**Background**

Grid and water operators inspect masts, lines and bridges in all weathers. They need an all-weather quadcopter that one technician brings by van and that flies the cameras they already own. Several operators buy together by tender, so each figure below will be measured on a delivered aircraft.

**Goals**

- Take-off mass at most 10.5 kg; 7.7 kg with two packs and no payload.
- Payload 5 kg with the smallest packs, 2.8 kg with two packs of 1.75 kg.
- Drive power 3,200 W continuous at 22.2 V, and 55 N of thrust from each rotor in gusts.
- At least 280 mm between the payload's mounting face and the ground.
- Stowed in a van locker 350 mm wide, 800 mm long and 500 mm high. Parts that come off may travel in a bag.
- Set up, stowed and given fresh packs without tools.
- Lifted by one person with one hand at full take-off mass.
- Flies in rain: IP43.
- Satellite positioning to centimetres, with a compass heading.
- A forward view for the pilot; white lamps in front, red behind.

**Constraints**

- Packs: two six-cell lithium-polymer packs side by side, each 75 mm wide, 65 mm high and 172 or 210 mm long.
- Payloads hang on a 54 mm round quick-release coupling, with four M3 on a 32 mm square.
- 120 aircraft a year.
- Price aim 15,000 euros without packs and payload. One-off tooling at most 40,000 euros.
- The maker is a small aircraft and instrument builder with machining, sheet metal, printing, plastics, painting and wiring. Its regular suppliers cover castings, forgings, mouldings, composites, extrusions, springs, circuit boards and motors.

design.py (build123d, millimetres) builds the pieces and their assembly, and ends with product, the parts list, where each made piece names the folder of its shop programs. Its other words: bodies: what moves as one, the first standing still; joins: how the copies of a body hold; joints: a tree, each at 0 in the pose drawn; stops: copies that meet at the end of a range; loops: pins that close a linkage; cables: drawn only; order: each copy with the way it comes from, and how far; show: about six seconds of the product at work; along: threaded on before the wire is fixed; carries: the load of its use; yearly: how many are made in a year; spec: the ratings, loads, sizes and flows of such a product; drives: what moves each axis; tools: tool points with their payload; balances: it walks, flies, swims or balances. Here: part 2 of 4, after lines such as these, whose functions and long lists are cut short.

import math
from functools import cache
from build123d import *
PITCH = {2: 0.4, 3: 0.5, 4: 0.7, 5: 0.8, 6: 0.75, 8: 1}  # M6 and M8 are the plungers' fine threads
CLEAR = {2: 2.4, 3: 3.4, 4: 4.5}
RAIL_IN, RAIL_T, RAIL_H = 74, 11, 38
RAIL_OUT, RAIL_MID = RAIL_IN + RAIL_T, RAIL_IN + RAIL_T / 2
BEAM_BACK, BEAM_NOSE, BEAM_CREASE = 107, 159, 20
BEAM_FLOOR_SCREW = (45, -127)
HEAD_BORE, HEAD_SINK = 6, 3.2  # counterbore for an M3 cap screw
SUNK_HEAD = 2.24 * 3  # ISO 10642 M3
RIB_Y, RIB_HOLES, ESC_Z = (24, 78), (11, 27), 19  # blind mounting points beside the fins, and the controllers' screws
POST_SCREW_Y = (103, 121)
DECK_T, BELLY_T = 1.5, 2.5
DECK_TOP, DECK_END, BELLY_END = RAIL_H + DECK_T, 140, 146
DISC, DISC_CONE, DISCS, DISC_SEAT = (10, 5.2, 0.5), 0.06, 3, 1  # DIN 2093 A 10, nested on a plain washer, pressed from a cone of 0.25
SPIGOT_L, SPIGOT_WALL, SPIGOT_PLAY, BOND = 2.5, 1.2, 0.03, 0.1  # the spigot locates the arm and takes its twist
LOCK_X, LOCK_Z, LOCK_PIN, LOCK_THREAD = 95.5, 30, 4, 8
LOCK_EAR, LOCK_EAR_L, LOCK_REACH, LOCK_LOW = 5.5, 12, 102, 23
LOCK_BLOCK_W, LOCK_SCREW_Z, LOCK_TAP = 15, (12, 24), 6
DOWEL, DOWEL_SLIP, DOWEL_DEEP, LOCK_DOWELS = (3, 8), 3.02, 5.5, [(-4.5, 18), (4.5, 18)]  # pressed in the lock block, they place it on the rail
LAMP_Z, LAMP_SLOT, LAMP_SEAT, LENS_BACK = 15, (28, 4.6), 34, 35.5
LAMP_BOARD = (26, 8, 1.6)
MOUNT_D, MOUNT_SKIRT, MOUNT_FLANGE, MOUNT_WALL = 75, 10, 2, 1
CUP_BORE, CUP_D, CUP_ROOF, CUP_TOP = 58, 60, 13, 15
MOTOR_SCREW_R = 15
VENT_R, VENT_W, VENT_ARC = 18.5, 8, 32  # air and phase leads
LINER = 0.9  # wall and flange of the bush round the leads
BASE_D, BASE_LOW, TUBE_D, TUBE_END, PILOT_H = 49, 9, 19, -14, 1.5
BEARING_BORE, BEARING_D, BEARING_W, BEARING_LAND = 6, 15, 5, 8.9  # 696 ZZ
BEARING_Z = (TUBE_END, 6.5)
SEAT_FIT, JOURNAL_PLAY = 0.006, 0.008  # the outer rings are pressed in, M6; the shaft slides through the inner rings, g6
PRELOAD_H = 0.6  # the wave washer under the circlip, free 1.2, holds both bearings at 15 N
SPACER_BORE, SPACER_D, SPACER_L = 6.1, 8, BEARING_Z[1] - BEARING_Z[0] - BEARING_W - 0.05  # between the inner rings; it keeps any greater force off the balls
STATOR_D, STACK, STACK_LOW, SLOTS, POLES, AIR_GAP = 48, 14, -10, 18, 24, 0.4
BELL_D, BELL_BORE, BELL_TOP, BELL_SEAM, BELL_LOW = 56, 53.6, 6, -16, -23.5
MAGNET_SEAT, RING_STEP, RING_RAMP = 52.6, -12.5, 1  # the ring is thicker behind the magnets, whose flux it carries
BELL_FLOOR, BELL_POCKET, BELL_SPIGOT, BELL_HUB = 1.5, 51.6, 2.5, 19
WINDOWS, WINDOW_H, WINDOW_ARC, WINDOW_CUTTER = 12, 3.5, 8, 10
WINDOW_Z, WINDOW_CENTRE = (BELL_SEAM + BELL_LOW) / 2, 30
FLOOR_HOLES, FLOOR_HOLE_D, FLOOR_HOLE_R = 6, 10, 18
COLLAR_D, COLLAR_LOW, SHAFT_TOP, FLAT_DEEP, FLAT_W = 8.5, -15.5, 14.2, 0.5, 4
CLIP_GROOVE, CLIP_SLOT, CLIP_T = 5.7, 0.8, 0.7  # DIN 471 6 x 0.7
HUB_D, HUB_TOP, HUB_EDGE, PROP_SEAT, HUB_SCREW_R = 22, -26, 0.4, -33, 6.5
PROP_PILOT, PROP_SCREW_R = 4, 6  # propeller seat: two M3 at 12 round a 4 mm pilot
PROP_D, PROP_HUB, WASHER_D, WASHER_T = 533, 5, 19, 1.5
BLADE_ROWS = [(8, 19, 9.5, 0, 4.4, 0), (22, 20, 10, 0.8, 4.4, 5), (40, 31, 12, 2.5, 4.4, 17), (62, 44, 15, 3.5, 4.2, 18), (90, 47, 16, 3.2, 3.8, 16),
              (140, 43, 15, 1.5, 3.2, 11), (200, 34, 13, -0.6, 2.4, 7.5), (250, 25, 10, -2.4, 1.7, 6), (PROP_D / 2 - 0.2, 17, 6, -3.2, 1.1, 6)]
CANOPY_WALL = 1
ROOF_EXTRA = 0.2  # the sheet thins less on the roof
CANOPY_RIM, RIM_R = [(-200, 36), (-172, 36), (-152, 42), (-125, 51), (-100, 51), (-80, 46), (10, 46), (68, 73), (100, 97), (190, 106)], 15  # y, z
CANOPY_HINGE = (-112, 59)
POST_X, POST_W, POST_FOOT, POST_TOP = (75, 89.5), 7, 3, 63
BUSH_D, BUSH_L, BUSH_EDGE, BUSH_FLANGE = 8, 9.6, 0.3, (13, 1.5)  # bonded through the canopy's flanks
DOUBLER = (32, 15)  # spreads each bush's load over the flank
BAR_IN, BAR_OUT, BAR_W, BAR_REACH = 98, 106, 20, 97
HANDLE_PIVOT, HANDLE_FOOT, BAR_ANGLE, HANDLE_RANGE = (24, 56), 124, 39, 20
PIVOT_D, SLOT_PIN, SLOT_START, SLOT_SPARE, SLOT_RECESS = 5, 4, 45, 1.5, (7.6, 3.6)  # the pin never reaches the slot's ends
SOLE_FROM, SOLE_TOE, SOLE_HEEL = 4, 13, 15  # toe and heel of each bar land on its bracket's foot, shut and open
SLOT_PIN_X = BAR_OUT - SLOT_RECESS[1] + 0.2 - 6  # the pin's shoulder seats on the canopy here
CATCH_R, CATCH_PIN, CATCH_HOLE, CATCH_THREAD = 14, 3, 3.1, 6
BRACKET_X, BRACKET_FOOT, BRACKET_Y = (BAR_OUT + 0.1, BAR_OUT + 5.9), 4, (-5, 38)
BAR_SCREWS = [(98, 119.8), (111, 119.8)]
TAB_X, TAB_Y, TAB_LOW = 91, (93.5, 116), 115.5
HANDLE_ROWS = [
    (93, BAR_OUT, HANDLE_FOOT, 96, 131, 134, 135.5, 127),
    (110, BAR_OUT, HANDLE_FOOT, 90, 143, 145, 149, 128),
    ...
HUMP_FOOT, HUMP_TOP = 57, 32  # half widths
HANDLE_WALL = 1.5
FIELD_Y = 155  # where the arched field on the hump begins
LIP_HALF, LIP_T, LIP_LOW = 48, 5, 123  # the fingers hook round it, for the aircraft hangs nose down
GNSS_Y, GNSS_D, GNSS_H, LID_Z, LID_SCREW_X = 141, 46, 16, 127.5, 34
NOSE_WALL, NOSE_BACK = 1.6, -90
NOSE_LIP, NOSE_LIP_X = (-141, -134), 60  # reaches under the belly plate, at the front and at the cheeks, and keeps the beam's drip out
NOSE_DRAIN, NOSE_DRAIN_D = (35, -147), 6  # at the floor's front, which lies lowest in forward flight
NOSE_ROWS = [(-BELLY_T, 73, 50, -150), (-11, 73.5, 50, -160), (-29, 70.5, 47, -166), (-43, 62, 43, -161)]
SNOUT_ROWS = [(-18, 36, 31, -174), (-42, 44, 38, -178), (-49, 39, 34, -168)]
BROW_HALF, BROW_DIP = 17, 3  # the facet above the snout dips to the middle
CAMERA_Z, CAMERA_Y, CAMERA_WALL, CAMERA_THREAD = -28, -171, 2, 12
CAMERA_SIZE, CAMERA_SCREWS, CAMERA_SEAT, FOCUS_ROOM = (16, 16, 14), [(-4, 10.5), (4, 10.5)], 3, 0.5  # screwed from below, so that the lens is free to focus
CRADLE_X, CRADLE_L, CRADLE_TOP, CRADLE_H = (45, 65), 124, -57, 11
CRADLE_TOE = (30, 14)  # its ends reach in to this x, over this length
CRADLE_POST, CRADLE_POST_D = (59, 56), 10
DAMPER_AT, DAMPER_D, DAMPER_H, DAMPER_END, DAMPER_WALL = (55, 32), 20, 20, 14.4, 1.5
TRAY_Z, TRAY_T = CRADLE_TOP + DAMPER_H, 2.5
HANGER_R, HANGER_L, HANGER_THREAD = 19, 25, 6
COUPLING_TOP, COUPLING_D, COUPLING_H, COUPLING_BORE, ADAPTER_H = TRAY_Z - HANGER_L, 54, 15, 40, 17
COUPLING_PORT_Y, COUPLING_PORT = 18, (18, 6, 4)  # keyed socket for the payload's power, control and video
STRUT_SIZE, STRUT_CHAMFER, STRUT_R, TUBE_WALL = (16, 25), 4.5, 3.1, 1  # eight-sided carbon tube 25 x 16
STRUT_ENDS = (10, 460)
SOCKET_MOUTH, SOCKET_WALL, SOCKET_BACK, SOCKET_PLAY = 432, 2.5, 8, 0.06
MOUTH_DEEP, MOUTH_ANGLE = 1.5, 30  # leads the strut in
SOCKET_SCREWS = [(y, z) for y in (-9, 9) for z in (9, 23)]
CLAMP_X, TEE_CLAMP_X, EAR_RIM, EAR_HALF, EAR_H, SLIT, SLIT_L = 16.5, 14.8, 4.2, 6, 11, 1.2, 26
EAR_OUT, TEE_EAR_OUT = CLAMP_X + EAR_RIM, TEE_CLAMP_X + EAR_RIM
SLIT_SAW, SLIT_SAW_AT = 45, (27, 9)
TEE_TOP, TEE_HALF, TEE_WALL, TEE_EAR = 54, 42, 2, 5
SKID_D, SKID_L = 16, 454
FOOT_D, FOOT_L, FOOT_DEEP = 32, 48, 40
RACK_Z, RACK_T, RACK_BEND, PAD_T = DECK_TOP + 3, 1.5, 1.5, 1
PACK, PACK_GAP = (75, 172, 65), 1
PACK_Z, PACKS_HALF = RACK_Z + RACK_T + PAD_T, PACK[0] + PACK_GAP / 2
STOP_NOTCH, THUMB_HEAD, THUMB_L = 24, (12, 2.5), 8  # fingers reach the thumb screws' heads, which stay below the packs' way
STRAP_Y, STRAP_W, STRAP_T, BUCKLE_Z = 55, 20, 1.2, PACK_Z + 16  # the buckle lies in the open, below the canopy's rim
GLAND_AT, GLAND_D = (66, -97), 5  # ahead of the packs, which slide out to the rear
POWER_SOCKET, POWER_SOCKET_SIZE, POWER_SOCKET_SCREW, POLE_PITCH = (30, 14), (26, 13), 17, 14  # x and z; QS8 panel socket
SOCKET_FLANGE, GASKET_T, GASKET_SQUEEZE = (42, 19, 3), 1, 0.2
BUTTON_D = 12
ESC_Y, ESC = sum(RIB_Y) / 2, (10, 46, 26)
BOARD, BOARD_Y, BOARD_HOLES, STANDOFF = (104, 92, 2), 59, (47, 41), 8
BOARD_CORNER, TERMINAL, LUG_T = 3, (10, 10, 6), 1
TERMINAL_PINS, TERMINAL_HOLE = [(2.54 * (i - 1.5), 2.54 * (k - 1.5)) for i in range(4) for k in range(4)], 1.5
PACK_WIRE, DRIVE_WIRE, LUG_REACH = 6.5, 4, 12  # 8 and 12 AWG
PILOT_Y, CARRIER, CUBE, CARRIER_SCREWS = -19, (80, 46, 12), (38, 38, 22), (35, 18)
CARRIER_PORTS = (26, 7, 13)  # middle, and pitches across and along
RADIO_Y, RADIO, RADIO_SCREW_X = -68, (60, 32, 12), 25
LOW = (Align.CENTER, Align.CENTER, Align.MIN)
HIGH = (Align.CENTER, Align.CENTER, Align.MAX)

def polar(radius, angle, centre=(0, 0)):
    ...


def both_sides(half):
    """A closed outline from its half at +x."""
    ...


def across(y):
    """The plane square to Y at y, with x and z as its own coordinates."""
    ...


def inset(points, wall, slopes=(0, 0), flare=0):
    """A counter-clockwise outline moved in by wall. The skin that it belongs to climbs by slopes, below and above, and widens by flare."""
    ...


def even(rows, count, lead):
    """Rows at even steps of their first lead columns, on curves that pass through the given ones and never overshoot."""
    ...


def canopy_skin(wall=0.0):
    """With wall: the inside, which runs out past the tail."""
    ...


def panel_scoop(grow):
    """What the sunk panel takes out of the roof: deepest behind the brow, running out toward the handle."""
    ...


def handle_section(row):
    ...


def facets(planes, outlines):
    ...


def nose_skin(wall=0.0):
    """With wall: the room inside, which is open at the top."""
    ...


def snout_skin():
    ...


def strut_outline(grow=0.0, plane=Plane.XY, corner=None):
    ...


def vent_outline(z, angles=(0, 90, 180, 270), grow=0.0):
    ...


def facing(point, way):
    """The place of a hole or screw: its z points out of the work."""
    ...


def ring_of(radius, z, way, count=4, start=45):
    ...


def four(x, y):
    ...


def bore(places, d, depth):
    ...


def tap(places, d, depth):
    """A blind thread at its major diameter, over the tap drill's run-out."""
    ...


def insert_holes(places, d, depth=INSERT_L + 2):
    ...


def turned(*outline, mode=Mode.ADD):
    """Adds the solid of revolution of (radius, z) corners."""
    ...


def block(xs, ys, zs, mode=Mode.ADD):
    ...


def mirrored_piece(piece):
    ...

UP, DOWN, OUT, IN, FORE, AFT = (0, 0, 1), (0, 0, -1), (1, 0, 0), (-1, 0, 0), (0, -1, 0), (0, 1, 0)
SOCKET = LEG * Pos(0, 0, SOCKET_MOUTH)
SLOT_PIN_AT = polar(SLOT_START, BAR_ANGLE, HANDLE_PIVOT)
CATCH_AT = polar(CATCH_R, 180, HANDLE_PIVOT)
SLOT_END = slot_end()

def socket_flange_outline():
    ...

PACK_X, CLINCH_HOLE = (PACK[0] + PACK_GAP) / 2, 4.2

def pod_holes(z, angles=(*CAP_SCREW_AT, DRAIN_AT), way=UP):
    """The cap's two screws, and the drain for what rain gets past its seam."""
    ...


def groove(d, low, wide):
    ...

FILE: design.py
def make_lock_block():
    """Carries an arm's index plunger; x = 0 lies on the rail."""
    reach = LOCK_REACH - RAIL_OUT
    with BuildPart() as lock:
        with BuildSketch(Plane.XZ) as outline:
            Polygon((0, 8), (9, 8), (9, 17), (reach, 24), (reach, RAIL_H - 1), (0, RAIL_H - 1), align=None)
            fillet(outline.vertices().filter_by(lambda v: v.X > 1), 3.5)
        extrude(amount=LOCK_BLOCK_W / 2, both=True)
        bore([facing((LOCK_X - RAIL_OUT, LOCK_BLOCK_W / 2, LOCK_Z), AFT)], LOCK_THREAD, LOCK_BLOCK_W)
        tap([facing((0, 0, z), IN) for z in LOCK_SCREW_Z], 3, LOCK_TAP)
        bore([facing((0, y, z), IN) for y, z in LOCK_DOWELS], DOWEL[0], DOWEL_DEEP)
    return lock.part


# ================================================================ Motor
MOUNT_OUTSIDE = [(CUP_D / 2 - 0.5, CUP_TOP), (CUP_D / 2, CUP_TOP - 0.5), (CUP_D / 2, 0), (MOUNT_D / 2 - 0.6, 0), (MOUNT_D / 2, -0.6), (MOUNT_D / 2, -MOUNT_SKIRT)]
MOUNT_INSIDE = [(MOUNT_D / 2 - MOUNT_WALL, -MOUNT_SKIRT), (MOUNT_D / 2 - MOUNT_WALL, -MOUNT_FLANGE), (CUP_BORE / 2, -MOUNT_FLANGE), (CUP_BORE / 2, CUP_ROOF),
                (TUBE_D / 2 + 0.3, CUP_ROOF), (TUBE_D / 2, CUP_ROOF + 0.3), (TUBE_D / 2, CUP_TOP)]


def make_motor_mount():
    with BuildPart() as mount:
        turned(*MOUNT_OUTSIDE, *MOUNT_INSIDE)
        extrude(vent_outline(CUP_ROOF), amount=CUP_TOP - CUP_ROOF, dir=UP, mode=Mode.SUBTRACT)
        bore(ring_of(MOTOR_SCREW_R, CUP_TOP, 1), CLEAR[3], CUP_TOP - CUP_ROOF)
        bore(pod_holes(0), CLEAR[3], MOUNT_FLANGE)
    return mount.part


TUBE_R, SEAT_R, SEAT_LAND = TUBE_D / 2 - 0.02, (BEARING_D - SEAT_FIT) / 2, BEARING_D / 2 - 1
BASE_BELOW = [(TUBE_R - 0.3, TUBE_END), (TUBE_R, TUBE_END + 0.3), (TUBE_R, STACK_LOW + STACK), (TUBE_R + 1, STACK_LOW + STACK), (TUBE_R + 1, BASE_LOW), (BASE_D / 2, BASE_LOW), (BASE_D / 2, CUP_ROOF)]
BASE_ABOVE = [(TUBE_R, CUP_ROOF), (TUBE_R, CUP_ROOF + PILOT_H - 0.3), (TUBE_R - 0.3, CUP_ROOF + PILOT_H)]
UPPER_SEAT = [(SEAT_R + 0.3, CUP_ROOF + PILOT_H), (SEAT_R, CUP_ROOF + PILOT_H - 0.3), (SEAT_R, BEARING_Z[1]), (SEAT_LAND, BEARING_Z[1])]
LOWER_SEAT = [(SEAT_R + 0.3, TUBE_END), (SEAT_R, TUBE_END + 0.3), (SEAT_R, TUBE_END + BEARING_W), (SEAT_LAND, TUBE_END + BEARING_W)]


def make_motor_base():
    with BuildPart() as base:
        turned(*BASE_BELOW, *BASE_ABOVE, *UPPER_SEAT, *reversed(LOWER_SEAT))
        extrude(vent_outline(BASE_LOW), amount=CUP_ROOF - BASE_LOW, dir=UP, mode=Mode.SUBTRACT)
        bore(ring_of(MOTOR_SCREW_R, CUP_ROOF, 1), 3, CUP_ROOF - BASE_LOW)
    return base.part


def make_lead_bush():
    """Lines the vent that the phase leads take through mount and base."""
    toward_arm = [180]
    with BuildPart() as bush:
        extrude(vent_outline(BASE_LOW, toward_arm, -BOND), amount=CUP_TOP - BASE_LOW, dir=UP)
        extrude(vent_outline(CUP_TOP, toward_arm, LINER), amount=LINER, dir=UP)
        extrude(vent_outline(BASE_LOW, toward_arm, -BOND - LINER), amount=CUP_TOP, dir=UP, mode=Mode.SUBTRACT)
    return bush.part


SHAFT_R, PILOT_R, SHAFT_END = BEARING_BORE / 2, PROP_PILOT / 2 - 0.02, PROP_SEAT - PROP_HUB - WASHER_T
JOURNAL_R = (BEARING_BORE - JOURNAL_PLAY) / 2
SHAFT_ABOVE = [(JOURNAL_R - 0.3, SHAFT_TOP), (JOURNAL_R, SHAFT_TOP - 0.3), (JOURNAL_R, TUBE_END), (COLLAR_D / 2, TUBE_END), (COLLAR_D / 2, COLLAR_LOW)]
SHAFT_BELOW = [(PILOT_R - 0.4, SHAFT_END), (PILOT_R, SHAFT_END + 0.4), (PILOT_R, HUB_TOP + 0.3), (SHAFT_R - 0.31, HUB_TOP + 0.3), (SHAFT_R - 0.01, HUB_TOP + 0.6), (SHAFT_R - 0.01, COLLAR_LOW)]
CLIP_Z = BEARING_Z[1] + BEARING_W + PRELOAD_H


def make_motor_shaft():
    with BuildPart() as shaft:
        turned((0, SHAFT_TOP), *SHAFT_ABOVE, *reversed(SHAFT_BELOW), (0, SHAFT_END))
        groove(CLIP_GROOVE, CLIP_Z, CLIP_SLOT)
        block((SHAFT_R - FLAT_DEEP, COLLAR_D), (-5, 5), (WINDOW_Z - FLAT_W / 2, WINDOW_Z + FLAT_W / 2), Mode.SUBTRACT)  # for the grub screw
    return shaft.part


def make_bearing_spacer():
    return make_sleeve(SPACER_BORE, SPACER_D, 0, SPACER_L)


RING_MOUTH = [(BELL_BORE / 2, BELL_SEAM), (BELL_BORE / 2, RING_STEP), (MAGNET_SEAT / 2, RING_STEP + RING_RAMP)]


def make_bell_ring():
    with BuildPart() as ring:
        turned(*reversed(RING_MOUTH), (BELL_D / 2, BELL_SEAM), (BELL_D / 2, BELL_TOP), (MAGNET_SEAT / 2, BELL_TOP))
    return ring.part


SPIGOT_R = BELL_BORE / 2 - 0.03
CAP_ABOVE = [(SPIGOT_R - 0.3, BELL_SEAM + BELL_SPIGOT), (SPIGOT_R, BELL_SEAM + BELL_SPIGOT - 0.3), (SPIGOT_R, BELL_SEAM), (BELL_D / 2, BELL_SEAM), (BELL_D / 2, BELL_LOW + 0.5)]
CAP_BELOW = [(BELL_D / 2 - 0.5, BELL_LOW), (HUB_D / 2, BELL_LOW), (HUB_D / 2, HUB_TOP)]
WINDOW_ANGLES = [360 * k / WINDOWS for k in range(WINDOWS)]
WINDOW_ENDS = [facing((*polar(BELL_D / 2, a + s * WINDOW_ARC), WINDOW_Z), (*polar(1, a + s * WINDOW_ARC), 0)) for a in WINDOW_ANGLES for s in (1, -1)]


def make_bell_cap():
    """Its windows make the bell a fan that draws air through arm and windings."""
    top, floor = BELL_SEAM + BELL_SPIGOT, BELL_LOW + BELL_FLOOR
    with BuildPart() as cap:
        turned(*CAP_ABOVE, *CAP_BELOW, (SHAFT_R, HUB_TOP), (SHAFT_R, COLLAR_LOW), (BELL_HUB / 2, COLLAR_LOW), (BELL_HUB / 2, floor), (BELL_POCKET / 2, floor), (BELL_POCKET / 2, top))
        with Locations(*[(*polar(WINDOW_CENTRE, a), WINDOW_Z) for a in WINDOW_ANGLES]):
            Cylinder(WINDOW_CUTTER / 2, WINDOW_H, mode=Mode.SUBTRACT)
        bore(WINDOW_ENDS, WINDOW_H, 3)
        bore(ring_of(FLOOR_HOLE_R, floor, 1, FLOOR_HOLES, 30), FLOOR_HOLE_D, BELL_FLOOR)
        bore(ring_of(HUB_SCREW_R, COLLAR_LOW, 1, 2, 90), 3, COLLAR_LOW - HUB_TOP)
        bore([facing((BELL_HUB / 2 + 1, 0, WINDOW_Z), OUT)], 3, BELL_HUB / 2 + 1)
    return cap.part


def make_propeller_hub():
    with BuildPart() as hub:
        with Locations((0, 0, HUB_TOP)):
            Cylinder(HUB_D / 2, HUB_TOP - PROP_SEAT, align=HIGH)
        chamfer(hub.edges(), HUB_EDGE)
        bore([facing((0, 0, HUB_TOP), UP)], PROP_PILOT, HUB_TOP - PROP_SEAT)
        bore(ring_of(PROP_SCREW_R, PROP_SEAT, -1, 2, 0), 3, HUB_TOP - PROP_SEAT)
        bore(ring_of(HUB_SCREW_R, PROP_SEAT, -1, 2, 90), CLEAR[3], HUB_TOP - PROP_SEAT)
        bore(ring_of(HUB_SCREW_R, PROP_SEAT, -1, 2, 90), HEAD_BORE, HEAD_SINK)
    return hub.part


def make_propeller_washer():
    with BuildPart() as washer:
        with BuildSketch():
            Circle(WASHER_D / 2)
            Circle(PROP_PILOT / 2 + 0.15, mode=Mode.SUBTRACT)
            with PolarLocations(PROP_SCREW_R, 2):
                Circle(CLEAR[3] / 2, mode=Mode.SUBTRACT)
        extrude(amount=WASHER_T)
    return washer.part


# ================================================================ Canopy and handle
HINGE_BUSH, PIN_BUSH = facing((POST_X[1] + 0.2 + BUSH_L, *CANOPY_HINGE), OUT), facing((SLOT_PIN_X, *SLOT_PIN_AT), OUT)


@cache
def canopy_form(wall):
    with BuildPart() as form:
        add(canopy_skin(wall), clean=False)
        add(panel_scoop(wall), clean=False, mode=Mode.SUBTRACT)
    return form.part


def canopy_inside():
    return Pos(0, 0, -ROOF_EXTRA) * canopy_form(CANOPY_WALL)


def below_the_rim():
    with BuildSketch(Plane.YZ) as waste:
        Polygon((CANOPY_RIM[0][0], 0), (CANOPY_RIM[-1][0], 0), *reversed(CANOPY_RIM), align=None)
        fillet(waste.vertices(), RIM_R)
    return waste.sketch


def make_canopy():
    with BuildPart() as canopy:
        add(canopy_form(0), clean=False)
        extrude(below_the_rim(), amount=120, both=True, clean=False, mode=Mode.SUBTRACT)
        with BuildSketch(Plane.YZ):
            with Locations(CANOPY_HINGE, SLOT_PIN_AT):
                Circle(BUSH_D / 2 + BOND)
        extrude(amount=120, both=True, clean=False, mode=Mode.SUBTRACT)
        add(canopy_inside(), clean=False, mode=Mode.SUBTRACT)
    return canopy.part


HINGE_BORE, BUSH_SEAT = SLOT_PIN + 0.2, BUSH_FLANGE[1] - BUSH_L
BUSH_PROFILE = [(BUSH_D / 2 - BUSH_EDGE, 0), (BUSH_D / 2, -BUSH_EDGE), (BUSH_D / 2, BUSH_SEAT), (BUSH_FLANGE[0] / 2, BUSH_SEAT),
                (BUSH_FLANGE[0] / 2, BUSH_EDGE - BUSH_L), (BUSH_FLANGE[0] / 2 - BUSH_EDGE, -BUSH_L)]


def make_bush(d):
    """Its outer end lies on z = 0; its flange seats on a doubler inside the canopy."""
    with BuildPart() as bush:
        turned((0, 0), *BUSH_PROFILE, (0, -BUSH_L))
        Hole(d / 2)
    return bush.part


def make_hinge_bush():
    return make_bush(HINGE_BORE)


def make_pin_bush():
    return make_bush(3)


@cache
def canopy_lining():
    return Pos(0, 0, -ROOF_EXTRA) * canopy_skin(CANOPY_WALL + BOND)


def doubler(bush, angle):
    """Shaped to the flank outside and flat inside, so that it holds its bush square and to depth."""
    x, y, z = bush.position
    with BuildPart() as pad:
        with BuildSketch(Plane.YZ.offset(x + BUSH_SEAT)):
            with Locations((y, z)):
                SlotOverall(*DOUBLER, rotation=angle)
                Circle(BUSH_D / 2 + BOND, mode=Mode.SUBTRACT)
        extrude(amount=2 * BUSH_L)
        add(canopy_lining(), clean=False, mode=Mode.INTERSECT)
    return pad.part


@cache
def make_hinge_doubler_left():
    return doubler(HINGE_BUSH, 0)


def make_hinge_doubler_right():
    return mirrored_piece(make_hinge_doubler_left())


@cache
def make_pin_doubler_left():
    return doubler(PIN_BUSH, BAR_ANGLE)


def make_pin_doubler_right():
    return mirrored_piece(make_pin_doubler_left())


def make_canopy_post():
    """Carries one end of the canopy's hinge; it stands on z = 0 about its middle."""
    half, span = (POST_X[1] - POST_X[0]) / 2, (POST_SCREW_Y[1] - POST_SCREW_Y[0]) / 2
    high, axis = POST_TOP - DECK_TOP, CANOPY_HINGE[1] - DECK_TOP
    with BuildPart() as post:
        with BuildSketch(Plane.YZ) as outline:
            Polygon(*both_sides([(span + 4, 0), (span + 4, POST_FOOT), (POST_W / 2, POST_FOOT), (POST_W / 2, high)]), align=None)
            fillet(outline.vertices().filter_by(lambda v: v.Y > 1 and abs(v.X) < POST_W), 2.5)
        extrude(amount=half, both=True)
        bore([facing((half, 0, axis), OUT)], 3, 2 * half)
        bore([facing((RAIL_MID - sum(POST_X) / 2, s * span, POST_FOOT), UP) for s in (1, -1)], CLEAR[3], POST_FOOT)
    return post.part


BAR_PLANE = Plane.YZ.rotated((-BAR_ANGLE, 0, 0))  # its x and y lie level and upright once the bar is fitted
CATCH_HOLES = [polar(CATCH_R, 180 - BAR_ANGLE - a) for a in (0, HANDLE_RANGE)]  # shut and open
GRIP_HOLES = [tuple(BAR_PLANE.from_local_coords(Vector(at) - Vector(HANDLE_PIVOT)))[1:] for at in BAR_SCREWS]


@cache
def make_handle_bar_left():
    """About the handle's pivot, along y; x = 0 is its inner face."""
    thick, top = BAR_OUT - BAR_IN, HANDLE_FOOT - HANDLE_PIVOT[1]
    outside = lambda holes: [facing((thick, y, z), OUT) for y, z in holes]
    sole = DECK_TOP + BRACKET_FOOT - HANDLE_PIVOT[1]
    heel = [polar(along, 180 - HANDLE_RANGE, polar(sole, 90 - HANDLE_RANGE)) for along in (SOLE_HEEL, SOLE_FROM)]
    with BuildPart() as bar:
        with BuildSketch(BAR_PLANE) as outline:
            with Locations(polar(BAR_REACH, BAR_ANGLE)):
                SlotCenterToCenter(2 * BAR_REACH, BAR_W, rotation=BAR_ANGLE)
            with Locations((BAR_REACH, top)):  # the grip's seat, and no feather edge at the tip
                Rectangle(400, 400, align=(Align.MAX, Align.MAX), mode=Mode.INTERSECT)
            Polygon(*heel, (SOLE_FROM, sole), (SOLE_TOE, sole), (SOLE_TOE, 0), polar(20, BAR_ANGLE), (-CATCH_R - 2, 10), (-CATCH_R - 5, 5), align=None)  # the stops and the catch's tail
            fillet(outline.vertices().filter_by(lambda v: (v.X < 5 and v.Y > 0) or (abs(v.X - SOLE_TOE) < 0.1 and sole + 1 < v.Y < 0)), 4)
        extrude(amount=thick)
        for wide, deep in ((SLOT_PIN + 0.06, thick), SLOT_RECESS):
            with BuildSketch(Plane.YZ.offset(thick)):
                with Locations(((SLOT_START + SLOT_END) / 2, 0)):
                    SlotCenterToCenter(SLOT_END - SLOT_START + 2 * SLOT_SPARE, wide)
            extrude(amount=-deep, mode=Mode.SUBTRACT)
        bore(outside([(0, 0)]), 4, thick)
        bore(outside(CATCH_HOLES), CATCH_HOLE, thick)
        with Locations(*outside(GRIP_HOLES)):
            CounterSinkHole(CLEAR[3] / 2, SUNK_HEAD / 2, counter_sink_angle=90)
    return bar.part


def make_handle_bar_right():
    return mirrored_piece(make_handle_bar_left())


@cache
def make_handle_bracket_left():
    """Stands on the deck at z = 0; x = 0 is the rail's middle."""
    inner, outer = (x - RAIL_MID for x in BRACKET_X)
    y, z = HANDLE_PIVOT[0], HANDLE_PIVOT[1] - DECK_TOP
    with BuildPart() as bracket:
        block((-RAIL_T / 2, outer), BRACKET_Y, (0, BRACKET_FOOT))
        with BuildSketch(Plane.YZ.offset(inner)) as cheek:
            Polygon((BRACKET_Y[0], 0), (BRACKET_Y[1], 0), (y + CATCH_R + 4, z - 6), (y + CATCH_R + 4, z + 9), (CATCH_AT[0] - 7, z + 9), (BRACKET_Y[0], BRACKET_FOOT), align=None)
            fillet(cheek.vertices().filter_by(lambda v: v.Y > BRACKET_FOOT + 1), 7)
        extrude(amount=outer - inner)
        bore([facing((outer, y, z), OUT)], PIVOT_D + 0.05, outer - inner)
        bore([facing((outer, CATCH_AT[0], z), OUT)], CATCH_THREAD, outer - inner)
        bore([facing((0, at, BRACKET_FOOT), UP) for at in (0, RIB_Y[0])], CLEAR[3], BRACKET_FOOT)
    return bracket.part


def make_handle_bracket_right():
    return mirrored_piece(make_handle_bracket_left())


GNSS_LEAD = ((78, 136, 135), (0.8, 0, -0.6))  # where the receiver's cable leaves the handle


def make_handle_grip():
    """Bridges the two bars and houses the satellite receiver, far from the power wiring."""
    w = HANDLE_WALL
    stations = [(98, *[a + (b - a) * 0.3 for a, b in zip(HANDLE_ROWS[0][1:], HANDLE_ROWS[1][1:])]), *HANDLE_ROWS[1:-1], (HANDLE_ROWS[-1][0] - w, *HANDLE_ROWS[-1][1:])]
    rooms = [both_sides([(HUMP_FOOT, under + w), (min(edge - 17, 84), (edge_z + under) / 2 + w), (min(edge - 17, 84), shoulder_z - 0.6 * w), (HUMP_FOOT, foot - w), (HUMP_TOP, hump - 1.6 * w)])
             for _, edge, edge_z, _, shoulder_z, foot, hump, under in stations]
    lid_screws = [facing((s * LID_SCREW_X, GNSS_Y, LID_Z), DOWN) for s in (1, -1)]
    with BuildPart() as grip:
        add(facets([across(r[0]) for r in HANDLE_ROWS], [handle_section(r) for r in HANDLE_ROWS]))
        add(facets([across(r[0]) for r in stations], rooms), mode=Mode.SUBTRACT)
        with BuildSketch(Plane.XY.offset(HANDLE_ROWS[2][6] - 0.8)):  # the arched field over the antenna
            with Locations((0, FIELD_Y + 40)):
                SlotCenterToCenter(80, 2 * HUMP_TOP - 10, rotation=90)
        extrude(amount=2, mode=Mode.SUBTRACT)
        with BuildSketch(Plane.YZ):  # the finger lip
            back, under = HANDLE_ROWS[-1][0], HANDLE_ROWS[-1][7]
            Polygon((back - LIP_T, LIP_LOW + LIP_T / 2), (back, LIP_LOW + LIP_T / 2), (back, under + 1), (back - LIP_T - 3, under - 1), (back - LIP_T, under - 6), align=None)
            with Locations((back - LIP_T / 2, LIP_LOW + LIP_T / 2)):
                Circle(LIP_T / 2)
        extrude(amount=LIP_HALF, both=True)
        extrude(lid_outline(LID_Z), amount=8, dir=UP)
        bore([facing((0, GNSS_Y, LID_Z), DOWN)], GNSS_D + 4, 9)
        insert_holes(lid_screws, 3)
        for s in (1, -1):
            block((s * TAB_X, s * BAR_IN), TAB_Y, (TAB_LOW, HANDLE_FOOT + 1))
        insert_holes([facing((s * BAR_IN, y, z), (s, 0, 0)) for y, z in BAR_SCREWS for s in (1, -1)], 3, 5.5)
        bore([facing(Vector(GNSS_LEAD[0]) + Vector(GNSS_LEAD[1]) * 25, GNSS_LEAD[1])], 5, 27)
    return grip.part


def lid_outline(z):
    with BuildSketch(Plane.XY.offset(z)) as outline:
        with Locations((0, GNSS_Y)):
            Circle(GNSS_D / 2 + 5)
            SlotCenterToCenter(2 * LID_SCREW_X, 10)
        fillet(outline.vertices().filter_by(lambda v: 15 < abs(v.X) < LID_SCREW_X - 1 and abs(v.Y - GNSS_Y) > 1), 3)
    return outline.sketch

def make_receiver_lid():
    """Aluminium, so that it is the antenna's ground plane as well."""
    with BuildPart() as lid:
        extrude(Pos(0, -GNSS_Y) * lid_outline(0), amount=RACK_T, dir=UP)
        bore([facing((s * LID_SCREW_X, 0, RACK_T), UP) for s in (1, -1)], CLEAR[3], RACK_T)
    return lid.part


# ================================================================ Nose and payload mount
NOSE_SCREWS = [(s * BEAM_FLOOR_SCREW[0], BEAM_FLOOR_SCREW[1]) for s in (1, -1)]
NOSE_SEAT = 3.5  # under the heads of its screws
CAMERA_FRONT, CAMERA_FLOOR = CAMERA_Y + CAMERA_WALL, CAMERA_Z - CAMERA_SIZE[1] / 2
camera_screws = lambda z: [facing((x, CAMERA_FRONT + back, z), DOWN) for x, back in CAMERA_SCREWS]


def make_camera_nose():
    floor, rim = NOSE_ROWS[-1][0], (-BELLY_T - NOSE_WALL, -BELLY_T)
    with BuildPart() as room:
        add(nose_skin(NOSE_WALL))
        block((-RAIL_OUT, RAIL_OUT), (-BEAM_NOSE, NOSE_LIP[0]), rim, Mode.SUBTRACT)
        for s in (1, -1):
            block((s * NOSE_LIP_X, s * RAIL_OUT), NOSE_LIP, rim, Mode.SUBTRACT)
    with BuildPart() as nose:
        add(nose_skin())
        add(snout_skin())
        (top, _, _, _), (brow, _, _, front) = NOSE_ROWS[:2]
        with BuildSketch(across(front + 1)):  # the brow, between the beam and the snout
            Polygon(*both_sides([(BROW_HALF + 3, SNOUT_ROWS[0][0] - 1), (BROW_HALF, brow - 1), (0, brow - BROW_DIP)]), align=None)
        extrude(amount=4)
        add(room.part, mode=Mode.SUBTRACT)
        bore([facing((s * NOSE_DRAIN[0], NOSE_DRAIN[1], floor), DOWN) for s in (1, -1)], NOSE_DRAIN_D, NOSE_WALL)
        with BuildSketch(across(CAMERA_Y)):  # the arch round the lens
            with BuildLine():
                arch = ThreePointArc((9, -25), (0, -19), (-9, -25))
                Polyline(arch @ 1, (-17, -41), (17, -41), arch @ 0)
            make_face()
        extrude(amount=12, mode=Mode.SUBTRACT)
        half = CAMERA_SIZE[0] / 2 + 0.2
        block((-half - 2, half + 2), (CAMERA_FRONT + 3, CAMERA_FRONT + CAMERA_SIZE[2]), (floor + 0.5, CAMERA_FLOOR + 3))  # the camera's saddle
        block((-half, half), (CAMERA_FRONT, -150), (CAMERA_FLOOR, CAMERA_Z + half + 0.3), Mode.SUBTRACT)
        bore(camera_screws(CAMERA_FLOOR - CAMERA_SEAT), CLEAR[2], CAMERA_SEAT)
        bore(camera_screws(SNOUT_ROWS[-1][0]), 4.4, CAMERA_FLOOR - CAMERA_SEAT - SNOUT_ROWS[-1][0])
        for s in (1, -1):  # the snout's cheeks are hollow
            block((s * 20, s * 31), (-172, -150), (-39, -21), Mode.SUBTRACT)
        bore([facing((0, CAMERA_Y, CAMERA_Z), FORE)], CAMERA_THREAD + 0.4, CAMERA_WALL)
        with Locations(*[(x, y, floor + 0.5) for x, y in NOSE_SCREWS]):
            Cylinder(5, -floor - BELLY_T - 0.5, align=LOW)
        screws = [facing((x, y, floor), DOWN) for x, y in NOSE_SCREWS]
        bore(screws, 7, -floor - BELLY_T - NOSE_SEAT)
        bore(screws, CLEAR[3], -floor)
    return nose.part


def make_damper_cradle():
    """Hangs under the belly and carries two dampers in compression; its top lies on z = 0."""
    (inner, outer), (toe, long) = CRADLE_X, CRADLE_TOE
    posts = [facing((CRADLE_POST[0], s * CRADLE_POST[1], -CRADLE_TOP - BELLY_T), UP) for s in (1, -1)]
    seats = [facing((DAMPER_AT[0], s * DAMPER_AT[1], -CRADLE_H), DOWN) for s in (1, -1)]
    with BuildPart() as cradle:
        with BuildSketch() as plan:
            half = [(CRADLE_L / 2, outer), (CRADLE_L / 2, toe), (CRADLE_L / 2 - long, toe), (CRADLE_L / 2 - long - 11, inner)]
            Polygon(*[(x, y) for y, x in both_sides(half)], align=None)
            fillet(plan.vertices(), 6.5)
        extrude(amount=CRADLE_H, dir=DOWN)
        fillet(cradle.edges().group_by(Axis.Z)[0], 5)
        with BuildSketch():
            with Locations(((inner + outer) / 2, 0)):
                RectangleRounded(outer - inner - 7, 42, 4)
        extrude(amount=-CRADLE_H, mode=Mode.SUBTRACT)
        with Locations(*posts):
            Cylinder(CRADLE_POST_D / 2, -CRADLE_TOP - BELLY_T, align=HIGH)
        insert_holes(posts, 3, 7)
        bore(seats, CLEAR[4], CRADLE_H)
        bore(seats, 8.4, CRADLE_H - 4.5)
    return cradle.part


def make_payload_tray():
    x, y = DAMPER_AT
    with BuildPart() as tray:
        with BuildSketch() as outline:
            Polygon(*both_sides([(18, -25), (x - 4, -y - 9), (x + 11, -y - 7), (x + 9, 9 - y), (28, -8), (28, 8), (x + 9, y - 9), (x + 11, y + 7), (x - 4, y + 9), (18, 25)]), align=None)
            fillet(outline.vertices(), 7)
            with Locations(*four(x, y)):
                Circle(CLEAR[4] / 2, mode=Mode.SUBTRACT)
            with PolarLocations(HANGER_R, 4, 45):
                Circle(CLEAR[3] / 2, mode=Mode.SUBTRACT)
            Circle(12, mode=Mode.SUBTRACT)
        extrude(amount=TRAY_T)
    return tray.part


# ================================================================ Legs
SOCKET_HALF = STRUT_SIZE[0] / 2 + SOCKET_WALL, STRUT_SIZE[1] / 2 + SOCKET_WALL


def on_socket(x, z):
    """A point of the airframe in the socket's own x and z."""
    point = (SOCKET.inverse() * Pos(x, 0, z)).position
    return point.X, point.Z


SOCKET_HOLES = [SOCKET.inverse() * facing((RAIL_OUT, y, z), IN) for y, z in SOCKET_SCREWS]


def make_leg_socket():
    """z runs up the strut from the socket's mouth."""
    half, wide = SOCKET_HALF
    foot, head, corner = on_socket(RAIL_OUT, 1), on_socket(RAIL_OUT, RAIL_H), on_socket(RAIL_OUT + 30, RAIL_H)
    top = head[1] + (half - head[0]) * (corner[1] - head[1]) / (corner[0] - head[0])
    with BuildPart() as socket:
        with BuildSketch(Plane.XZ):
            Polygon(foot, (-half, 0), (half, 0), (half, top), head, align=None)
        extrude(amount=wide, both=True)
        with BuildSketch(Plane.XZ) as window:
            Polygon(on_socket(RAIL_OUT + SOCKET_BACK, 4), (-half, 3.5), (-half, 35), on_socket(RAIL_OUT + SOCKET_BACK, 34), align=None)
            fillet(window.vertices(), 3.2)
        extrude(amount=wide, both=True, mode=Mode.SUBTRACT)
        with BuildSketch(Plane.XZ) as ears:
            Polygon((half - 1, 0), (EAR_OUT, 0), (EAR_OUT, EAR_H), (half, EAR_H), (half, EAR_H + 4), (half - 1, EAR_H + 4), align=None)
            fillet(ears.vertices().filter_by(lambda v: v.X > half - 0.5 and abs(v.Y - EAR_H) < 0.5), 3.5)
        extrude(amount=EAR_HALF, both=True)
        extrude(strut_outline(SOCKET_PLAY), amount=STRUT_ENDS[1] - SOCKET_MOUTH, dir=UP, mode=Mode.SUBTRACT)
        mouth = MOUTH_DEEP * math.tan(math.radians(MOUTH_ANGLE))
        loft([strut_outline(SOCKET_PLAY + mouth), strut_outline(SOCKET_PLAY, Plane.XY.offset(MOUTH_DEEP))], mode=Mode.SUBTRACT)
        with Locations(facing((SLIT_SAW_AT[0], 0, SLIT_SAW_AT[1]), AFT)):
            Cylinder(SLIT_SAW / 2, SLIT, mode=Mode.SUBTRACT)
        bore([facing((CLAMP_X, -EAR_HALF, EAR_H / 2), FORE)], CLEAR[4], 2 * EAR_HALF)
        bore(SOCKET_HOLES, 4, SOCKET_BACK + 2.5)
    return socket.part


def make_skid_tee():
    sleeve, wide = SKID_D / 2 + TEE_WALL, SOCKET_HALF[1]
    with BuildPart() as tee:
        Cylinder(sleeve, 2 * TEE_HALF, rotation=(90, 0, 0))
        extrude(strut_outline(SOCKET_WALL, Plane.XY.offset(16), 2), amount=TEE_TOP - 16, dir=UP)
        loft([strut_outline(0.8, Plane.XY, 2), strut_outline(SOCKET_WALL, Plane.XY.offset(16), 2)])
        with BuildSketch(Plane.YZ):  # gussets
            Polygon(*both_sides([(TEE_HALF - 2, 0), (TEE_HALF - 2, sleeve), (wide - 1, TEE_TOP - 10)]), align=None)
            for s in (1, -1):
                Polygon(*[(s * y, z) for y, z in ((wide + 2, sleeve + 3), (TEE_HALF - 11, sleeve + 3), (wide + 2, TEE_TOP - 23))][::s], align=None, mode=Mode.SUBTRACT)
        extrude(amount=2, both=True)
        block((SOCKET_HALF[0] - 1, TEE_EAR_OUT), (-TEE_EAR, TEE_EAR), (TEE_TOP - EAR_H, TEE_TOP))  # the clamp's ears
        Cylinder(SKID_D / 2 + BOND, 2 * TEE_HALF, rotation=(90, 0, 0), mode=Mode.SUBTRACT)
        extrude(strut_outline(BOND, Plane.XY.offset(STRUT_ENDS[0])), amount=TEE_TOP, dir=UP, mode=Mode.SUBTRACT)
        block((0, TEE_EAR_OUT), (-SLIT / 2, SLIT / 2), (TEE_TOP - SLIT_L, TEE_TOP), Mode.SUBTRACT)
        bore([facing((TEE_CLAMP_X, -TEE_EAR, TEE_TOP - EAR_H / 2), FORE)], CLEAR[4], 2 * TEE_EAR)
    return tee.part


def make_foot():
    """Dense foam, pushed over the skid's end; its mouth lies on z = 0."""
    draft = math.tan(math.radians(1))
    with BuildPart() as foot:
        turned((SKID_D / 2, 0), (FOOT_D / 2, 0), (FOOT_D / 2 - draft * FOOT_L, FOOT_L), (0, FOOT_L), (0, FOOT_DEEP), (SKID_D / 2 - draft * FOOT_DEEP, FOOT_DEEP))
        fillet(foot.edges().group_by(Axis.Z)[-1].filter_by(GeomType.CIRCLE), 3)
    return foot.part


# ================================================================ Bought parts
def make_bolt(d, length, head):
    """ISO 4762 "cap", ISO 7380 "button" or ISO 10642 "sunk"; the face that bears, or the top of a sunk head, lies on z = 0."""
    r, tip = d / 2, 0.12 * d
    wide = {"cap": {2: 3.8, 3: 5.5, 4: 7}[d], "button": 1.9 * d, "sunk": 2.24 * d}[head] / 2
    top = {"cap": d, "button": 0.55 * d, "sunk": 0}[head]
    shape = {"cap": [(r, 0), (wide, 0), (wide, 0.9 * d), (wide - 0.1 * d, d)],
             "button": [(r, 0), (wide, 0), (wide, 0.08 * d), (0.87 * d, 0.26 * d), (0.68 * d, 0.44 * d), (0.42 * d, top)],
             "sunk": [(r, r - wide), (wide, 0)]}[head]
    with BuildPart() as bolt:
        turned((0, -length), (r - tip, -length), (r, tip - length), *shape, (0, top))
        with BuildSketch(Plane.XY.offset(top)):
            RegularPolygon(d * (0.41 if head == "cap" else 0.33), 6, major_radius=False)
        extrude(amount=-0.45 * d, mode=Mode.SUBTRACT)
    return bolt.part


def make_shoulder_screw(d, length):
    thread, reach, head = d - 1, d + 3, 2 * d - 1
    with BuildPart() as screw:
        turned((0, -reach), (thread / 2 - 0.3, -reach), (thread / 2, 0.3 - reach), (thread / 2, -thread / 2), (0.37 * thread, -thread / 2), (0.37 * thread, 0),
               (d / 2, 0), (d / 2, length), (head / 2, length), (head / 2, length + thread - 0.3), (head / 2 - 0.3, length + thread), (0, length + thread))
        with BuildSketch(Plane.XY.offset(length + thread)):
            RegularPolygon(d / 4, 6, major_radius=False)
        extrude(amount=-thread / 2, mode=Mode.SUBTRACT)
    return screw.part


def make_grub_screw():
    with BuildPart() as screw:
        turned((0, -6), (1.15, -6), (1.5, -5.65), (1.5, 0), (0, 0))
        with BuildSketch():
            RegularPolygon(0.75, 6, major_radius=False)
        extrude(amount=-2.3, mode=Mode.SUBTRACT)
    return screw.part


def make_thumb_screw():
    """M3 with a flat knurled head, which bears on z = 0."""
    r, high = THUMB_HEAD[0] / 2, THUMB_HEAD[1]
    with BuildPart() as screw:
        turned((0, -THUMB_L), (1.2, -THUMB_L), (1.5, 0.3 - THUMB_L), (1.5, 0), (r - 0.3, 0), (r, 0.3), (r, high - 0.3), (r - 0.3, high), (0, high))
    return screw.part


def make_sleeve(inner, outer, low, high):
    """Inserts, spacers and bearing rings."""
    with BuildPart() as sleeve:
        turned((inner / 2, low), (outer / 2, low), (outer / 2, high), (inner / 2, high))
    return sleeve.part


def make_nut(d, flats, low, high):
    with BuildPart() as nut:
        with BuildSketch(Plane.XY.offset(low)):
            RegularPolygon(flats / 2, 6, major_radius=False)
            Circle(d / 2, mode=Mode.SUBTRACT)
        extrude(amount=high - low)
    return nut.part


def make_lock_nut(d):
    """ISO 10511."""
    flats, body, high = {4: (7, 3.2, 5), 5: (8, 4.7, 6.2)}[d]
    with BuildPart() as nut:
        add(make_nut(d, flats, 0, body))
        turned((d / 2, body), (flats / 2 - 0.2, body), (flats / 2 - 0.2, high - 0.5), (flats / 2 - 0.7, high), (d / 2, high))
    return nut.part


def make_clinch_nut():
    with BuildPart() as nut:
        turned((1.5, -0.9), (CLINCH_HOLE / 2, -0.9), (CLINCH_HOLE / 2, 0), (3.15, 0), (3.15, 1.5), (1.5, 1.5))
    return nut.part


def make_dowel():
    with BuildPart() as dowel:
        Cylinder(DOWEL[0] / 2, DOWEL[1], align=LOW)
        chamfer(dowel.edges().filter_by(GeomType.CIRCLE), 0.3)
    return dowel.part


def make_standoff(long, stud=0):
    """Tapped right through, or with a stud below and a blind thread above."""
    flats, undercut = 5.5, 1.5 * PITCH[3]
    with BuildPart() as standoff:
        Cylinder(0.59 * flats, long, align=LOW)
        chamfer(standoff.edges().filter_by(GeomType.CIRCLE), 0.08 * flats)
        with BuildSketch():
            RegularPolygon(flats / 2, 6, major_radius=False, rotation=30)
        extrude(amount=long, mode=Mode.INTERSECT)
        bore([facing((0, 0, long), UP)], 3, stud or long)
        if stud:
            turned((0, -stud), (1.2, -stud), (1.5, 0.3 - stud), (1.5, -undercut), (1.18, -undercut), (1.18, 0), (0, 0))
    return standoff.part


def make_disc_spring():
    outer, inner, thick = DISC
    with BuildPart() as disc:
        turned((inner / 2, DISC_CONE), (outer / 2, 0), (outer / 2, thick), (inner / 2, DISC_CONE + thick))
    return disc.part


def make_preload_washer():
    return make_sleeve(BEARING_BORE + 0.2, BEARING_LAND - 0.3, -0.15, PRELOAD_H + 0.05)


def make_circlip():
    inner = CLIP_GROOVE / 2
    with BuildPart() as clip:
        with BuildSketch():
            with Locations((0, 0.26)):
                Circle(inner + 1.04)
            with Locations((0, -0.6 * inner)):
                Rectangle(6.3, inner + 2.7, align=(Align.CENTER, Align.MAX))
            Circle(inner + 2.7, mode=Mode.INTERSECT)
            Circle(inner, mode=Mode.SUBTRACT)
            Rectangle(1.5, 10, align=(Align.CENTER, Align.MAX), mode=Mode.SUBTRACT)
            with Locations((-1.95, -3.9), (1.95, -3.9)):
                Circle(0.6, mode=Mode.SUBTRACT)
        extrude(amount=CLIP_T)
    return clip.part


# thread, its length, pin (and its travel), hexagon across flats and high, knob across and high
ARM_PLUNGER = (LOCK_THREAD, LOCK_BLOCK_W, LOCK_PIN, 10, 5, 18, 17)
HANDLE_PLUNGER = (CATCH_THREAD, 5.5, CATCH_PIN, 7, 2.5, 7.5, 7)


def make_plunger_body(thread, long, pin, flats, high, *knob):
    with BuildPart() as body:
        Cylinder(thread / 2, long, align=HIGH)
        chamfer(body.edges().group_by(Axis.Z)[0], 0.5)
        with BuildSketch():
            RegularPolygon(flats / 2, 6, major_radius=False)
        extrude(amount=high)
        Cylinder(pin / 2 + 0.03, 4 * long, mode=Mode.SUBTRACT)
    return body.part


def make_plunger_pin(thread, long, pin, flats, high, knob, knob_high):
    low, r, tip = high + 0.3, knob / 2, pin / 2 - 0.015
    with BuildPart() as plunger:
        turned((0, -long - pin), (tip - 0.3, -long - pin), (tip, 0.3 - long - pin), (tip, low), (0.7 * r, low), (0.7 * r, low + 0.3 * knob_high),
               (r, low + 0.55 * knob_high), (r, low + 0.8 * knob_high), (0.7 * r, low + knob_high), (0, low + knob_high))
    return plunger.part


def make_cam_lever(stud):
    """Quick-release clamp, shut: its washer bears on z = 0, its M4 stud points to -z and its lever wraps round +x."""
    with BuildPart() as lever:
        turned((0, -stud), (1.6, -stud), (2, 0.4 - stud), (2, 0), (4, 0), (4, 1.5), (0, 1.5))
        with BuildSketch(Plane.XZ):
            with Locations((0, 5.4)):
                Circle(4)
            with BuildLine():
                back = ThreePointArc((1, 9.2), (6.8, 1), (6, -19))
                belly = ThreePointArc((4.4, -19), (5, -3), (2, 4))
                Line(back @ 1, belly @ 0)
                Line(belly @ 1, back @ 0)
            make_face()
            with Locations((0, 5.6)):
                Circle(1.2, mode=Mode.SUBTRACT)
        extrude(amount=4, both=True)
    return lever.part


TOOTH_W, YOKE_R, SHOE_R = 2.6, 12.5, 22.8


def make_stator_core():
    with BuildPart() as core:
        with BuildSketch(Plane.XY.offset(STACK_LOW)):
            Circle(STATOR_D / 2)
            Circle(SHOE_R, mode=Mode.SUBTRACT)
            with PolarLocations(SHOE_R, SLOTS, 180 / SLOTS):
                Rectangle(6, 1.8, mode=Mode.SUBTRACT)
            with PolarLocations((YOKE_R + SHOE_R) / 2, SLOTS):
                Rectangle(SHOE_R - YOKE_R + 1, TOOTH_W)
            Circle(YOKE_R)
            Circle(TUBE_D / 2, mode=Mode.SUBTRACT)
        extrude(amount=STACK)
    return core.part


def make_stator_winding():
    inner, outer, overhang = YOKE_R + 0.6, SHOE_R - 0.5, 3
    wide = [r * math.tan(math.pi / SLOTS) - 0.2 for r in (inner, outer)]
    with BuildPart() as coil:
        for r, half in zip((inner, outer), wide):
            with BuildSketch(Plane.YZ.offset(r)):
                with Locations((0, STACK_LOW + STACK / 2)):
                    RectangleRounded(2 * half, STACK + 2 * overhang - (r == inner) * 2, 1.5)
        loft()
        block((0, STATOR_D), (-TOOTH_W / 2, TOOTH_W / 2), (STACK_LOW, STACK_LOW + STACK), Mode.SUBTRACT)
    with BuildPart() as winding:
        with PolarLocations(0, SLOTS):
            add(coil.part)
        top = STACK_LOW + STACK + overhang
        turned((VENT_R - 1.5, top - 1.5), (VENT_R + 1.5, top - 1.5), (VENT_R + 1.5, top + 0.5), (VENT_R - 1.5, top + 0.5))  # the phases' links
    return winding.part


def make_magnet_ring():
    inner, outer = STATOR_D / 2 + AIR_GAP, MAGNET_SEAT / 2 - 0.03
    with BuildPart() as magnets:
        with BuildSketch(Plane.XY.offset(STACK_LOW - 0.5)):
            Circle(outer)
            Circle(inner, mode=Mode.SUBTRACT)
            with PolarLocations(inner, POLES):
                Rectangle(2 * (outer - inner) - 0.8, 1.2, mode=Mode.SUBTRACT)
        extrude(amount=STACK + 1)
    return magnets.part


@cache
def make_propeller_ccw():
    """21 x 6.5 inches; seen from above it turns anticlockwise."""
    wires = []
    for r, chord, lead, rise, thick, twist in even(BLADE_ROWS, 22, 1):
        plane = Plane((r, lead, rise), x_dir=(0, *polar(-1, twist)), z_dir=(-1, 0, 0))
        camber = 0.035 * chord * min(twist / 6, 1)
        side = [(t * chord, camber * 4 * t * (1 - t), thick * h / 2) for t, h in ((1, 0.2), (0.8, 0.55), (0.55, 0.88), (0.3, 1), (0.12, 0.8), (0.03, 0.42))]
        points = [plane.from_local_coords(p) for p in [*[(u, v + h) for u, v, h in side], (0, 0), *[(u, v - h) for u, v, h in reversed(side)]]]
        wires.append(Wire([Edge.make_spline(points, parameters=[0, 2, 4.5, 7, 9, 10.2, 11, 11.8, 13, 15, 17.5, 20, 22]), Edge.make_line(points[-1], points[0])]))
    with BuildPart() as propeller:
        Cylinder(HUB_D / 2 + 2, PROP_HUB)
        with PolarLocations(0, 2):
            add(Solid.make_loft(wires))
        bore([facing((0, 0, PROP_HUB), UP)], PROP_PILOT, 2 * PROP_HUB)
        bore(ring_of(PROP_SCREW_R, PROP_HUB, 1, 2, 0), 3.2, 2 * PROP_HUB)
    return propeller.part


def make_propeller_cw():
    return mirrored_piece(make_propeller_ccw())


def make_lamp():
    wide, high, thick = LAMP_BOARD
    with BuildPart() as lamp:
        block((LAMP_SEAT - thick, LAMP_SEAT), (-wide / 2, wide / 2), (LAMP_Z - high / 2, LAMP_Z + high / 2))
        with Locations(*[(LAMP_SEAT + 0.6, y, LAMP_Z) for y in (-7, 0, 7)]):
            Box(1.2, 3.5, 3.5)
    return lamp.part


def make_strut():
    with BuildPart() as strut:
        extrude(strut_outline(), amount=STRUT_ENDS[1] - STRUT_ENDS[0], dir=UP)
        extrude(strut_outline(-TUBE_WALL), amount=STRUT_ENDS[1] - STRUT_ENDS[0], dir=UP, mode=Mode.SUBTRACT)
    return strut.part


def make_speed_controller():
    """Its heat spreader lies on x = 0, against the rail."""
    thick, long, high = ESC
    span = RIB_Y[1] - RIB_Y[0]
    with BuildPart() as esc:
        with BuildSketch(Plane.YZ):
            RectangleRounded(long, high, 2)
            SlotCenterToCenter(span, 7)
            with Locations((-span / 2, 0), (span / 2, 0)):
                Circle(CLEAR[3] / 2, mode=Mode.SUBTRACT)
        extrude(amount=-2)
        with BuildSketch(Plane.YZ):
            RectangleRounded(long, high, 2)
        extrude(amount=-thick)
        chamfer(esc.faces().sort_by(Axis.X)[0].edges(), 1)
    return esc.part


CUBE_PLUG = (24, 6, 4)  # 80-pin board-to-board connector


def make_autopilot_carrier():
    with BuildPart() as carrier:
        with BuildSketch():
            RectangleRounded(*CARRIER[:2], 3)
        extrude(amount=CARRIER[2])
        with BuildSketch(Plane.XY.offset(CARRIER[2])):  # keyed sockets: power, CAN, telemetry, motors
            with Locations((-CARRIER_PORTS[0], 0), (CARRIER_PORTS[0], 0)), GridLocations(*CARRIER_PORTS[1:], 2, 3):
                Rectangle(4.5, 10)
            Rectangle(*CUBE_PLUG[:2])
        extrude(amount=-CUBE_PLUG[2], mode=Mode.SUBTRACT)
        bore([facing((x, y, 0), DOWN) for x, y in four(*CARRIER_SCREWS)], 3, 6)
    return carrier.part


def make_autopilot_cube():
    with BuildPart() as cube:
        Box(*CUBE, align=LOW)
        chamfer(cube.edges().filter_by(lambda e: e.center().Z > 1), 2.5)
        Box(*CUBE_PLUG, align=HIGH)
    return cube.part


def make_radio():
    with BuildPart() as radio:
        with BuildSketch():
            RectangleRounded(*RADIO[:2], 2)
        extrude(amount=RADIO[2])
        with BuildSketch(Plane.XY.offset(RADIO[2])):
            with GridLocations(4, 0, 11, 1):
                Rectangle(2, RADIO[1] - 6)
        extrude(amount=-3, mode=Mode.SUBTRACT)
        bore([facing((s * RADIO_SCREW_X, 0, 0), DOWN) for s in (1, -1)], 3, 6)
    return radio.part


def make_radio_antenna():
    with BuildPart() as antenna:
        Box(60, 16, 1, align=LOW)
    return antenna.part


def make_satellite_receiver():
    with BuildPart() as puck:
        Cylinder(GNSS_D / 2, GNSS_H, align=LOW)
        fillet(puck.edges().group_by(Axis.Z)[-1], 4)
    return puck.part


def make_camera_body():
    """Its front lies on z = 0, behind the nose's wall."""
    with BuildPart() as camera:
        Box(*CAMERA_SIZE, align=HIGH)
        chamfer(camera.edges().filter_by(Axis.Z), 1.5)
        bore([facing((0, 0, 0), UP)], CAMERA_THREAD, 8)
        bore([facing((x, -CAMERA_SIZE[1] / 2, -back), FORE) for x, back in CAMERA_SCREWS], 2, 4)
    return camera.part


def make_camera_lens():
    with BuildPart() as lens:
        with BuildSketch(Plane.XZ):
            with BuildLine():
                rim = Polyline((0, -6 - CAMERA_WALL), (CAMERA_THREAD / 2, -6 - CAMERA_WALL), (CAMERA_THREAD / 2, 0), (7.5, 0), (7.5, 4), (7, 4.5), (5.5, 4.5), (5, 3.5))
                glass = RadiusArc(rim @ 1, (0, 4.8), -10.3)
                Line(glass @ 1, rim @ 0)
            make_face()
        revolve(axis=Axis.Z)
    return lens.part


def make_pack():
    with BuildPart() as pack:
        Box(*PACK, align=LOW)
        fillet(pack.edges().filter_by(Axis.Y), 4)
    return pack.part


def make_strap():
    high = PACK_Z + PACK[2] - RACK_Z
    with BuildPart() as strap:
        with BuildSketch(Plane.XZ) as loop:
            for grow, mode in ((STRAP_T, Mode.ADD), (0, Mode.SUBTRACT)):
                with Locations((0, high / 2)):
                    RectangleRounded(2 * (PACKS_HALF + grow), high + 2 * grow, 4 + grow, mode=mode)
                with Locations((0, -grow)):
                    Rectangle(2 * (PACKS_HALF + grow), 10, align=(Align.CENTER, Align.MIN), mode=mode)
        extrude(amount=STRAP_W / 2, both=True)
    return strap.part


def make_buckle():
    with BuildPart() as buckle:
        with BuildSketch(Plane.YZ):
            RectangleRounded(STRAP_W + 5, 14, 2)
            with GridLocations(0, 6, 1, 2):
                Rectangle(STRAP_W + 1, 3, mode=Mode.SUBTRACT)
        extrude(amount=2)
    return buckle.part


def keyed_outline(size, grow, z):
    """A plug's outline, with two cut corners as its key."""
    x, y, key = size[0] / 2, size[1] / 2, size[1] / 4
    with BuildSketch(Plane.XY.offset(z)) as outline:
        Polygon(*inset([(-x, -y), (x - key, -y), (x, key - y), (x, y - key), (x - key, y), (-x, y)], -grow), align=None)
    return outline.sketch


SOCKET_TAIL, SOCKET_NOSE, SOCKET_DEEP, PLUG_L, PLUG_GRIP = 11, 6, 12, 20, 0.02


def make_power_socket():
    """Its flange lies on the gasket at z = 0."""
    with BuildPart() as socket:
        extrude(socket_flange_outline(), amount=SOCKET_FLANGE[2], dir=UP)
        extrude(keyed_outline(POWER_SOCKET_SIZE, 0, -SOCKET_TAIL), amount=SOCKET_TAIL + SOCKET_NOSE, dir=UP)
        extrude(keyed_outline(POWER_SOCKET_SIZE, -1, SOCKET_NOSE), amount=SOCKET_DEEP, dir=DOWN, mode=Mode.SUBTRACT)
    return socket.part


def make_power_plug():
    with BuildPart() as plug:
        extrude(keyed_outline(POWER_SOCKET_SIZE, PLUG_GRIP - 1, SOCKET_NOSE), amount=SOCKET_DEEP, dir=DOWN)
        extrude(keyed_outline(POWER_SOCKET_SIZE, 0, SOCKET_NOSE), amount=PLUG_L, dir=UP)
    return plug.part


def make_terminal():
    """Its sixteen pins are soldered through the board."""
    with BuildPart() as terminal:
        Box(*TERMINAL, align=LOW)
        with Locations(*TERMINAL_PINS):
            Box(1, 1, BOARD[2] + 1, align=HIGH)
        bore([facing((0, 0, TERMINAL[2]), UP)], 4, TERMINAL[2] - 0.2)
    return terminal.part


def make_lug(wire):
    """A ring lug for M4, crimped on its lead; its barrel points along +x."""
    with BuildPart() as lug:
        with BuildSketch():
            Circle(4.5)
            Rectangle(LUG_REACH - 2, wire - 1, align=(Align.MIN, Align.CENTER))
            Circle(2.15, mode=Mode.SUBTRACT)
        extrude(amount=LUG_T)
        with Locations(facing((LUG_REACH, 0, wire / 2), OUT)):
            Cylinder(wire / 2 - 0.2, LUG_REACH - 5.5, align=HIGH)
    return lug.part


def make_button_body():
    with BuildPart() as body:
        turned((0, -18), (5, -18), (5, -12), (BUTTON_D / 2, -12), (BUTTON_D / 2, 0), (7, 0), (7, 0.7), (6.2, 1.5), (4.6, 1.5), (4.6, -2.6), (0, -2.6))
        with Locations((-2.5, 0, -20.5), (2.5, 0, -20.5)):
            Box(0.5, 2.2, 5)
    return body.part


def make_button():
    with BuildPart() as button:
        turned((0, -1), (4.5, -1), (4.5, 1.6), (4.3, 1.8), (0, 1.8))
    return button.part


def make_grommet():
    with BuildPart() as grommet:
        turned((1.5, -1.5), (4, -1.5), (4, 0), (GLAND_D / 2, 0), (GLAND_D / 2, DECK_T), (4, DECK_T), (4, DECK_T + 1.5), (1.5, DECK_T + 1.5))
    return grommet.part


def make_damper_plate():
    with BuildPart() as plate:
        turned((2, 0), (DAMPER_END / 2, 0), (DAMPER_END / 2, 1.5), (3.1, 1.5), (3.1, 5), (0, 5), (0, 4), (2, 4))
    return plate.part


def make_damper_rubber():
    """A thin barrel, which bulges under its load."""
    end, waist = DAMPER_END / 2, DAMPER_D / 2
    with BuildPart() as rubber:
        with BuildSketch(Plane.XZ):
            with BuildLine():
                outer, inner = (ThreePointArc((end - w, 1.5), (waist - w, DAMPER_H / 2), (end - w, DAMPER_H - 1.5)) for w in (0, DAMPER_WALL))
                Line(outer @ 0, inner @ 0)
                Line(outer @ 1, inner @ 1)
            make_face()
        revolve(axis=Axis.Z)
    return rubber.part


def make_coupling_receiver():
    """The round quick-release clamp; its top lies on z = 0."""
    r = COUPLING_D / 2
    with BuildPart() as receiver:
        turned((12, 0), (r - 2, 0), (r - 2, -3), (r, -3), (r, 0.6 - COUPLING_H), (r - 0.6, -COUPLING_H), (COUPLING_BORE / 2, -COUPLING_H), (COUPLING_BORE / 2, -6), (12, -6))
        block((-40, -22), (-20, -4), (-3.5, 0.5 - COUPLING_H))  # the lever's boss
        with Locations((0, COUPLING_PORT_Y, 0)):
            Box(*COUPLING_PORT, align=LOW)
        extrude(Pos(0, COUPLING_PORT_Y) * keyed_outline(COUPLING_PORT, -0.8, 1), amount=COUPLING_PORT[2], dir=UP, mode=Mode.SUBTRACT)
        bore(ring_of(HANGER_R, 0, 1), 3, HANGER_THREAD + 1)
        bore([facing((-31, -20, -9), FORE)], 3, 4)
        bore(COUPLING_PINS, 7, 4)
    return receiver.part
